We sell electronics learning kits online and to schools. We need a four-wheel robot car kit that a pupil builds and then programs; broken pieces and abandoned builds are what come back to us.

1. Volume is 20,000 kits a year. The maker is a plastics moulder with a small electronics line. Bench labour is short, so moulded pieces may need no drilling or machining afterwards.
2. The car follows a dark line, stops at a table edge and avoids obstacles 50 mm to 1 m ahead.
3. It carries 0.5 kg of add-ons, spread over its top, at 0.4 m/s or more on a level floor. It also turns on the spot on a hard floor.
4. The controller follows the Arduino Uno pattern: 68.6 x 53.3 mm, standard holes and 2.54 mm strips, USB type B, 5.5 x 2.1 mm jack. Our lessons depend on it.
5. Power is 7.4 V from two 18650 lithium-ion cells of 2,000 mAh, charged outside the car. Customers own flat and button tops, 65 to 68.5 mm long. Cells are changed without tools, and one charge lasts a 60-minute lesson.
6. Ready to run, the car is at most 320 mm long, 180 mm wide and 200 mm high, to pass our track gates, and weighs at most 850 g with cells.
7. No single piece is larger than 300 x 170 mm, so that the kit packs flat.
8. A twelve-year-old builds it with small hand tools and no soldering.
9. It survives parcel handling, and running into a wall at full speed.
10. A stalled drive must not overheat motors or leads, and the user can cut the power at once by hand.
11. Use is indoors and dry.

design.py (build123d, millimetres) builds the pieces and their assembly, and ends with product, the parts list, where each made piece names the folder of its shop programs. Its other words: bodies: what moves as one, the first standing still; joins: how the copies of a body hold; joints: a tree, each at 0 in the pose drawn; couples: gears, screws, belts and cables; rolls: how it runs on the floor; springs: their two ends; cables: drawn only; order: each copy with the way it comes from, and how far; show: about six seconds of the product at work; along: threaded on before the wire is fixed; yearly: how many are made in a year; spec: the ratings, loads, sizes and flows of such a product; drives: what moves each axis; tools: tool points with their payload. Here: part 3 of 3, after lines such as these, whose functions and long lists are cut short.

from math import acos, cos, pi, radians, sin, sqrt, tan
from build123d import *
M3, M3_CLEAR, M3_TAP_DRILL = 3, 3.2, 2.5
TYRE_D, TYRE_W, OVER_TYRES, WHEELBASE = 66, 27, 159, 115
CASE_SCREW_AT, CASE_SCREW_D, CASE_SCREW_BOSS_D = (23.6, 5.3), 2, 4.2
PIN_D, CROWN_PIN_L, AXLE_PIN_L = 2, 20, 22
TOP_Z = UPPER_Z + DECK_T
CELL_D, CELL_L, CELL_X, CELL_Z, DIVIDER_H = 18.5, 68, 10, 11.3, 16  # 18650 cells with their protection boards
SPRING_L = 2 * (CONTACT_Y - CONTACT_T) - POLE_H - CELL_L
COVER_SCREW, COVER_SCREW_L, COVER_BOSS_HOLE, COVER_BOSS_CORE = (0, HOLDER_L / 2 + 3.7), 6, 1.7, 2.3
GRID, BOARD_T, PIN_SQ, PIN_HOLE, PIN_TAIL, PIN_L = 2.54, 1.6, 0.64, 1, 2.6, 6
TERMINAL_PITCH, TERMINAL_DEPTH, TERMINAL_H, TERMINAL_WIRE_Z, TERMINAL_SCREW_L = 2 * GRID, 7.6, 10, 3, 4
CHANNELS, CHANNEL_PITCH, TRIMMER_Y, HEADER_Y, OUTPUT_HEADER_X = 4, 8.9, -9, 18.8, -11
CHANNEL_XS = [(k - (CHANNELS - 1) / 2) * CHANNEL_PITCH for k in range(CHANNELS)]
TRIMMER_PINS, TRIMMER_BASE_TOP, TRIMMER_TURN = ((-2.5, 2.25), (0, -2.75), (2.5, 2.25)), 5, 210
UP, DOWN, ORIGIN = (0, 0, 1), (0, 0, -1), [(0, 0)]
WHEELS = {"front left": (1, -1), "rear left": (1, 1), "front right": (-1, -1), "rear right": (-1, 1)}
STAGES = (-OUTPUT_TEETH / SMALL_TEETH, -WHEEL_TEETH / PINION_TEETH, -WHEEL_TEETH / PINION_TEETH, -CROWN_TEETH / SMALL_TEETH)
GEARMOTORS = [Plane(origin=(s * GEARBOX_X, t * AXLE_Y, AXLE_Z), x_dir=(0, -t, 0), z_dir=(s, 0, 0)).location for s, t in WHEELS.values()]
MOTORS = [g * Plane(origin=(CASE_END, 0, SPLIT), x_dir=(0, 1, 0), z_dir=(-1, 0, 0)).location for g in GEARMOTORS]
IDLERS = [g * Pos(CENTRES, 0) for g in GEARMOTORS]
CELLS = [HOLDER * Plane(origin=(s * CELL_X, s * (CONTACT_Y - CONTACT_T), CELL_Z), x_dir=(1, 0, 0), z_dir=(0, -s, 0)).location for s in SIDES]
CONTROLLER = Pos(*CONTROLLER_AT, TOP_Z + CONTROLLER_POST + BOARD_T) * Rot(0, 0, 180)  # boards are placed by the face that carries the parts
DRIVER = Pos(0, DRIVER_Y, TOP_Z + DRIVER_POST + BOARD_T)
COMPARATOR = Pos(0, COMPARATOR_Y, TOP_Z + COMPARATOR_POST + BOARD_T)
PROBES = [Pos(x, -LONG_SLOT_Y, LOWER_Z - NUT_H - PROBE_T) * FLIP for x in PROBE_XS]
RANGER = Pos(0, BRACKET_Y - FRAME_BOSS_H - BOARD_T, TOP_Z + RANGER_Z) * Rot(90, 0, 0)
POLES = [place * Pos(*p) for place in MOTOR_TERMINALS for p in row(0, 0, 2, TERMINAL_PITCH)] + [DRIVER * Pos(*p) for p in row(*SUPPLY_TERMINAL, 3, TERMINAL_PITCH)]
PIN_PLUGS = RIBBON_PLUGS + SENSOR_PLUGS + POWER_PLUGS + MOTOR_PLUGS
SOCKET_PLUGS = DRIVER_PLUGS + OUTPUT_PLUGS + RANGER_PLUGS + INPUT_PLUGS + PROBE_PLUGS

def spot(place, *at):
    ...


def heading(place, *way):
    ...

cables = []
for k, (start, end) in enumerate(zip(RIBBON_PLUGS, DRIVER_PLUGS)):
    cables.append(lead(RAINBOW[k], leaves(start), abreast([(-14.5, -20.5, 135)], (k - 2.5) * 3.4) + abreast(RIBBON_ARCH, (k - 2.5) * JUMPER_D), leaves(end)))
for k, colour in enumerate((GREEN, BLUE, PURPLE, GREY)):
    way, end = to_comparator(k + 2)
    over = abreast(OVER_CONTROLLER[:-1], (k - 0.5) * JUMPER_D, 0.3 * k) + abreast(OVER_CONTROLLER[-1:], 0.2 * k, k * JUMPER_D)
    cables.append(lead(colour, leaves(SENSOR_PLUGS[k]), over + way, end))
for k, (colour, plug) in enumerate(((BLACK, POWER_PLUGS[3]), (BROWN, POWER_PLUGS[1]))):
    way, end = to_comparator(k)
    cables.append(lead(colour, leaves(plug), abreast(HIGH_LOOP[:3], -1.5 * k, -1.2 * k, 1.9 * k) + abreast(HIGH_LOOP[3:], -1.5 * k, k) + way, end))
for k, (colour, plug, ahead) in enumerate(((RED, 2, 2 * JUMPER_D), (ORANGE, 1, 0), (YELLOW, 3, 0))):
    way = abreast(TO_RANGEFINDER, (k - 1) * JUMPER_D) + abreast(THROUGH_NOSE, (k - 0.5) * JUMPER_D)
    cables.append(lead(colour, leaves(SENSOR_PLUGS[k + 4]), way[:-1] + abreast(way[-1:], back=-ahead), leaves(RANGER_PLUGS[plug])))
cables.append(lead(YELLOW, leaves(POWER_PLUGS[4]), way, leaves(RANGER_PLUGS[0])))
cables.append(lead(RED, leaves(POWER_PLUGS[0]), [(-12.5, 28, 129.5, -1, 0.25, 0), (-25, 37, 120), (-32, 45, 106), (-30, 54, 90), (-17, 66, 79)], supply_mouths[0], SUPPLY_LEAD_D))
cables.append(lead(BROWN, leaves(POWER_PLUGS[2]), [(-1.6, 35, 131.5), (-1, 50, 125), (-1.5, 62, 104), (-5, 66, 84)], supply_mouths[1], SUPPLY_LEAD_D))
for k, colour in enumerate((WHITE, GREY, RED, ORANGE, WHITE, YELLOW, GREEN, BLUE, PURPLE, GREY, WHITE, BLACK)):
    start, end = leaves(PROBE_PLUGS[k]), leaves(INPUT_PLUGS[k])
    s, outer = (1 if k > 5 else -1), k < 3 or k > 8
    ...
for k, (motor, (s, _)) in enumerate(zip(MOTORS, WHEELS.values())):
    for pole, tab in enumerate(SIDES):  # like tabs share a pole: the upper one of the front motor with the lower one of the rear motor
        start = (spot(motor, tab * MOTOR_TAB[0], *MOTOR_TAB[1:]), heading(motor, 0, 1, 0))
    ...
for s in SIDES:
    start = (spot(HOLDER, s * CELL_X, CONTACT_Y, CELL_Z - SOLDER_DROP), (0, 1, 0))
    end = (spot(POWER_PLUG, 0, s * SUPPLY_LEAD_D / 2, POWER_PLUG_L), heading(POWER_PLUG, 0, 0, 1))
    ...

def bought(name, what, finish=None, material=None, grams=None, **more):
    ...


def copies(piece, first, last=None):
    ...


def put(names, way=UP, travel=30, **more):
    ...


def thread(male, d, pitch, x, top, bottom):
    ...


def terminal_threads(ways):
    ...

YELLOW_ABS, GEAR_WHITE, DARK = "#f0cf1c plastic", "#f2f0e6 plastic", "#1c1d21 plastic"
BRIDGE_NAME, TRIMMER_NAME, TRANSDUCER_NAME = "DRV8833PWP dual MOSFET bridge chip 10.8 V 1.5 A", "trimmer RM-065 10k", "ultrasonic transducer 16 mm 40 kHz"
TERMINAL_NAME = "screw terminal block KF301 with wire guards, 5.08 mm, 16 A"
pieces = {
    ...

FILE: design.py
    **bought("Power plug", "moulded DC plug 5.5 x 2.1 mm, 3 A", DARK, "PVC", 3),
    **bought("Motor terminal", TERMINAL_NAME, "#2a6fe0 plastic", "PA6", 1.4, threads=terminal_threads(2)),
    **bought("Supply terminal", TERMINAL_NAME, "#2a6fe0 plastic", "PA6", 2.1, threads=terminal_threads(3)),
    **bought("Wire guard", TERMINAL_NAME, "nickel", "phosphor bronze", 0.1),
    **bought("Terminal screw", "terminal screw M3x4", "zinc steel", "steel", 0.3, threads=[thread(True, M3, 0.5, 0, 0, -TERMINAL_SCREW_L)]),
    **bought("Bridge chip", BRIDGE_NAME, DARK, "epoxy", 0.1),
    **bought("Trimmer base", TRIMMER_NAME, "#2f8ff0 plastic", "PBT-GF30", 0.3),
    **bought("Trimmer rotor", TRIMMER_NAME, "white plastic", "PA6", 0.1),
    **bought("Infrared emitter", "infrared LED 5 mm, 940 nm, 1.3 V 20 mA 0.03 W", "clear", "epoxy", 0.3),
    **bought("Infrared receiver", "infrared phototransistor 5 mm with daylight filter, SFH 300 FA", DARK, "epoxy", 0.3),
    **bought("Transducer can", TRANSDUCER_NAME, "aluminium", "aluminium", 2),
    **bought("Transducer mesh", TRANSDUCER_NAME, "#34343a paint", "steel", 0.1),
    **bought("Crown pin", f"ISO2338 {PIN_D}x{CROWN_PIN_L}"),
    **bought("Axle pin", f"hardened pin {PIN_D}x{AXLE_PIN_L}, length within 0.05, knurled at both ends", "steel", "steel", 0.5),
    **bought("Case screw", "TAPPING 2x12"),
    **bought("Cover screw", f"TAPPING {CASE_SCREW_D}x{COVER_SCREW_L}"),
    **bought("Motor bolt", "ISO7045 M3x30"),
    **bought("Deck screw", "ISO7045 M3x8"),
    **bought("Board screw", "ISO7045 M3x6"),
    **bought("Long screw", "ISO7045 M3x10"),
    **bought("Holder screw", "ISO10642 M3x8"),
    **bought("Controller screw", "small-head cross-recess screw M3x6", "zinc steel", "steel", 0.45, threads=[thread(True, M3, 0.5, 0, 0, -6)]),
    **bought("Rangefinder screw", "ISO7045 M1.6x8"),
    **bought("Rangefinder nut", "ISO4032 M1.6"),
    **bought("Nut", "ISO4032 M3"),
    **bought("Motor nut", "ISO4035 M3"),
}

MOTOR_RPM, WHEEL_RATED, WHEEL_STALL = 8600, 0.03, 0.08  # rpm without load, and N m at the wheel, on 6 V
bodies, joins, joints, couples, drives, order = {"chassis": ["Deck-1"]}, [], [], [], [], []

# The four drives, each built aside
for k, (wheel, box, idler, motor) in enumerate(zip(WHEELS, GEARMOTORS, IDLERS, MOTORS), 1):
    out, inward, rearward = heading(box, 0, 0, 1), heading(box, 0, 0, -1), heading(box, 1, 0, 0)
    train = [
        (f"{wheel} wheel", box, [f"{p}-{k}" for p in ("Output shaft", "Axle pin", "Stub shaft", "Slotted disc", "Rim", "Tyre")]),
        (f"{wheel} third gear", idler, [f"Third gear-{k}"]),
        (f"{wheel} second gear", box, [f"Second gear-{k}"]),
        (f"{wheel} crown gear", idler, [f"Crown gear-{k}"]),
        (f"{wheel} rotor", motor, [f"Motor pinion-{k}", f"Motor rotor-{k}"]),
    ]
    for name, place, members in train:
        bodies[name] = members
        joints.append({"name": name, "type": "hinge", "on": "chassis", "moves": name, "at": spot(place, 0, 0, 0), "axis": heading(place, 0, 0, 1)})
    for (slow, _, wheels), (fast, _, pinions), ratio in zip(train, train[1:], STAGES):
        couples.append({"follows": fast, "drive": slow, "ratio": ratio, "between": [pinions[0], wheels[0]]})
    drives.append({"joint": f"{wheel} wheel", "by": [f"Motor can-{k}", f"Motor rotor-{k}"], "rated": WHEEL_RATED, "peak": WHEEL_STALL, "speed": MOTOR_RPM * 6 / 48, "brake": False})
    pressed = (("Axle pin", "Output shaft"), ("Axle pin", "Stub shaft"), ("Stub shaft", "Slotted disc"), ("Output shaft", "Rim"), ("Motor rotor", "Motor pinion"))
    joins += [[f"{a}-{k}", f"{b}-{k}", "press"] for a, b in pressed]  # on knurls and crush ribs
    joins.append([f"Nut plate-{k}", "Deck-1", "press"])  # on its crests; the outer plate's crests wedge it in an open notch until it is bolted
    joins += [[nut, f"Nut plate-{k}", "press"] for nut in copies("Motor nut", 2 * k - 1, 2 * k)]
    joins += [[f"Motor strap-{k}", f"{half}-{k}", "snap"] for half in ("Gear case", "Gear cover")]
    joins.append([f"Tyre-{k}", f"Rim-{k}", "snap"])  # the beads are stretched over the lips, and grip their seats by 2.4 % of stretch
    order += [
        {"group": f"motor {k}", "steps": [{"put": [f"Motor can-{k}", f"Motor end cap-{k}", f"Motor rotor-{k}"]}, put([f"Motor pinion-{k}"], heading(motor, 0, 0, 1), 10)]},
        # The axle is pressed together out of mesh; the idlers meet it from the side, and the motor's free pinion finds the crown before the cover goes on
        {"group": f"idlers {k}", "steps": [{"put": [f"Crown pin-{k}"]}, put([f"Crown gear-{k}"], out), put([f"Third gear-{k}"], out)]},
        {"group": f"train {k}", "steps": [
            {"put": [f"Stub shaft-{k}"]},
            *(put([f"{p}-{k}"], out) for p in ("Axle pin", "Second gear", "Output shaft")),
            put([f"@idlers {k}"], rearward, 12),
        ]},
        {"group": f"gearmotor {k}", "steps": [
            {"put": [f"Gear case-{k}"]},
            put([f"@train {k}"], out, 35),
            put([f"@motor {k}"], rearward),
            put([f"Gear cover-{k}"], out, 35),
            put(copies("Case screw", 2 * k - 1, 2 * k), inward),
            put([f"Motor strap-{k}"], rearward),
            put([f"Slotted disc-{k}"], inward, 12),
        ]},
        {"group": f"nut plate {k}", "steps": [{"put": [f"Nut plate-{k}"]}, put(copies("Motor nut", 2 * k - 1, 2 * k), inward, 8)]},
        {"group": f"wheel {k}", "steps": [{"put": [f"Rim-{k}"]}, put([f"Tyre-{k}"], out)]},
    ]


for k, x in enumerate(CHANNEL_XS, 1):
    name = f"trimmer {k}"
    bodies[name] = [f"Trimmer rotor-{k}"]
    joints.append({"name": name, "type": "hinge", "on": "chassis", "moves": name, "at": spot(COMPARATOR, x, TRIMMER_Y, 0), "axis": UP,
                   "range": [-TRIMMER_TURN / 2, TRIMMER_TURN / 2], "holds_by": [f"Trimmer rotor-{k}", f"Trimmer base-{k}"]})


def populate(group, board, place, parts, more=()):
    """Solders parts to a board, as a group that is built aside; each entry of parts is one bought unit."""
    joins.extend([unit[0], board, "solder"] for unit in parts)
    order.append({"group": group, "steps": [{"put": [board]}, *(put(unit, heading(place, 0, 0, 1), 15) for unit in parts), *more]})


def singly(*names):
    return [[name] for name in names]


populate("controller", "Controller board-1", CONTROLLER, singly(*copies("Socket strip 8", 1, 2), "Socket strip 10-1", "Socket strip 6-1", *copies("Pin header 3", 1, 2), "USB socket-1", "Power jack-1"))
blocks = [["Motor terminal-1", *copies("Wire guard", 1, 2)], ["Motor terminal-2", *copies("Wire guard", 3, 4)], ["Supply terminal-1", *copies("Wire guard", 5, 7)]]
populate("driver", "Driver board-1", DRIVER, [["Bridge chip-1"], *blocks, ["Pin header 6-1"]])
populate("comparator", "Comparator board-1", COMPARATOR, [*([f"Trimmer base-{k}", f"Trimmer rotor-{k}"] for k in range(1, 5)), *singly(*copies("Angled header 3", 1, 4), "Angled header 6-1")])
populate("rangefinder", "Rangefinder board-1", RANGER, [[f"Transducer can-{k}", f"Transducer mesh-{k}"] for k in (1, 2)], [put(["Angled header 4-1"], (0, 1, 0), 15)])
joins.append(["Angled header 4-1", "Rangefinder board-1", "solder"])
for k, probe in enumerate(PROBES, 1):
    populate(f"probe {k}", f"Probe board-{k}", probe, singly(f"Infrared emitter-{k}", f"Infrared receiver-{k}", f"Angled header 3-{k + CHANNELS}"))

joins += [[contact, "Cell holder-1", "press"] for contact in ("Bridge contact-1", "End contact-1", "End contact-2")]
joins += [["Cell spring-1", "End contact-1", "solder"], ["Cell spring-2", "Bridge contact-1", "solder"]]
pin_seats = ["Socket strip 8-1"] * 6 + ["Socket strip 10-1"] * 7 + ["Socket strip 8-2"] * 5 + ["Motor terminal-1"] * 4 + ["Motor terminal-2"] * 4
socket_seats = ["Pin header 6-1"] * 6 + ["Angled header 6-1"] * 6 + ["Angled header 4-1"] * 4 + [name for name in copies("Angled header 3", 1, 8) for _ in range(3)]
plugs = [*zip(copies("Pin plug", 1, len(PIN_PLUGS)), PIN_PLUGS, pin_seats), *zip(copies("Socket plug", 1, len(SOCKET_PLUGS)), SOCKET_PLUGS, socket_seats)]
# Plugs are held by spring contacts, and come off by hand
joins += [["Power plug-1", "Power jack-1", "press"], *([name, seat, "press"] for name, _, seat in plugs if "terminal" not in seat)]
joins += [[cell, "Cell holder-1", "rests"] for cell in copies("Cell", 1, 2)]  # each is also gripped end to end by its spring, with 6 N

order += [
    # The springs and the supply lead are soldered on before the contacts meet the plastic
    {"group": "minus contact", "steps": [{"put": ["End contact-1"]}, put(["Cell spring-1"], (0, -1, 0), 10)]},
    {"group": "bridge contact", "steps": [{"put": ["Bridge contact-1"]}, put(["Cell spring-2"], (0, 1, 0), 10)]},
    {"group": "holder", "steps": [{"put": ["Cell holder-1"]}, put(["@minus contact"]), put(["@bridge contact"]), put(["End contact-2"]), put(["Holder cover-1"]), put(["Cover screw-1"])]},
    {"group": "upper deck", "steps": [
        {"put": ["Deck-2"]},
        put(["@holder"]), put(copies("Holder screw", 1, 2)), put(copies("Nut", 1, 2), DOWN),
        put(copies("Controller standoff", 1, 4) + copies("Driver standoff", 1, 4) + copies("Comparator standoff", 1, 2)),
        put(copies("Deck screw", 13, 22), DOWN),
        put(["Rangefinder bracket-1"]), put(copies("Long screw", 5, 6)), put(copies("Nut", 11, 12), DOWN),
    ]},
    {"put": ["Deck-1"]},
    put(copies("Motor plate", 1, 4), DOWN, 35),
]
for k, box in enumerate(GEARMOTORS, 1):
    order += [put([f"@nut plate {k}"], DOWN, 35), put([f"@gearmotor {k}"]), put(copies("Motor bolt", 2 * k - 1, 2 * k), heading(box, 0, 0, 1), 35)]

order += [
    put(copies("Long screw", 1, 4)), put(copies("Nut", 3, 6), DOWN),
    *(put([f"@probe {k}"], DOWN) for k in range(1, 5)), put(copies("Nut", 7, 10), DOWN),
    put(["Bumper-1"]), put(copies("Long screw", 7, 8)), put(copies("Nut", 13, 14), DOWN),
    put(copies("Deck standoff", 1, 6)), put(copies("Deck screw", 1, 6), DOWN),
    put(["@upper deck"]), put(copies("Deck screw", 7, 12)),
    put(["@driver"]), put(["@comparator"]), put(copies("Board screw", 1, 6)),
    put(["@rangefinder"], (0, -1, 0)), put(copies("Rangefinder screw", 1, 4), (0, -1, 0)), put(copies("Rangefinder nut", 1, 4), (0, 1, 0), 8),
    put(["@controller"]), put(copies("Controller screw", 1, 4)),
    *(put([name], heading(place, 0, 0, 1), PIN_L + 1) for name, place, _ in plugs),
    put(copies("Terminal screw", 1, len(POLES))),  # they come in their blocks, and are only tightened here
    *(put([f"@wheel {k}"], heading(box, 0, 0, 1)) for k, box in enumerate(GEARMOTORS, 1)),
    # Both cells pass under the controller over the right bay, where no lead runs
    {"put": ["Cell-1"], "path": [[0, 0, 20], [-2 * CELL_X, 0, 0], [0, -70, 0], [0, 0, 60]]},
    {"put": ["Cell-2"], "path": [[0, 0, 20], [0, -70, 0], [0, 0, 60]]},
    put(["Power plug-1"], (1, 0, 0), 15),
]

product = {
    "name": "Four-wheel Arduino robot car",
    "yearly": 20000,
    "pieces": pieces,
    "bodies": bodies,
    "joins": joins,
    "joints": joints,
    "couples": couples,
    "drives": drives,
    "rolls": {"along": [0, -1, 0], "wheels": [[f"{wheel} wheel", f"Tyre-{k}"] for k, wheel in enumerate(WHEELS, 1)]},  # it also steers, by the two sides' speeds
    "tools": [{"on": "Deck-2", "at": [0, 0, TOP_Z], "payload_kg": 0.5}],  # an allowance, spread over the upper deck
    "springs": [{"copy": f"Cell spring-{k}", "from": ["chassis", spot(c, 0, 0, 0)], "to": ["chassis", spot(c, 0, 0, SPRING_L)]} for k, c in enumerate(CELLS, 1)],
    # Rails
    #   7.4 V, 1.25 A at rated torque, 2.6 A stalled: two protected cells in series, twin lead, barrel plug, the controller's fuse, VIN; red and brown lead to the driver.
    #     There is no switch: pulling the plug stops the drives. The cells are charged outside the car; a diode keeps USB off this rail.
    #   5 V, 0.14 A: the controller's regulator; processor, USB bridge and, by the black and brown lead, the comparator board, with three leads from it to each probe.
    #   3.3 V, 0.03 A: the controller's second regulator; by the yellow leads, the rangefinder (echo D12; trigger D13, which also drives the controller's lamp).
    # Motors: 0.6 A each; the right pair on bridge A, the left pair on bridge B (1.5 A each), two leads a motor.
    #   The bridge drops at most about 0.5 V; the controller reads the cells' voltage and limits the pulse width to give 6 V.
    # Signals: D2 to D7 by the ribbon to the bridge (wake D2, fault D7, pulse width D3 and D5, direction D4 and D6); the comparator's outputs to D8 to D11.
    "cables": cables,
    "order": order,
    "show": [{"move": {"roll": 300}, "seconds": 2.5}, {"move": {"roll": -120}, "seconds": 2.5}, {"move": {"roll": 0}, "seconds": 1}],
    "spec": {"grams": 760, "volts": 7.4, "size": [OVER_TYRES, None, None]},
}
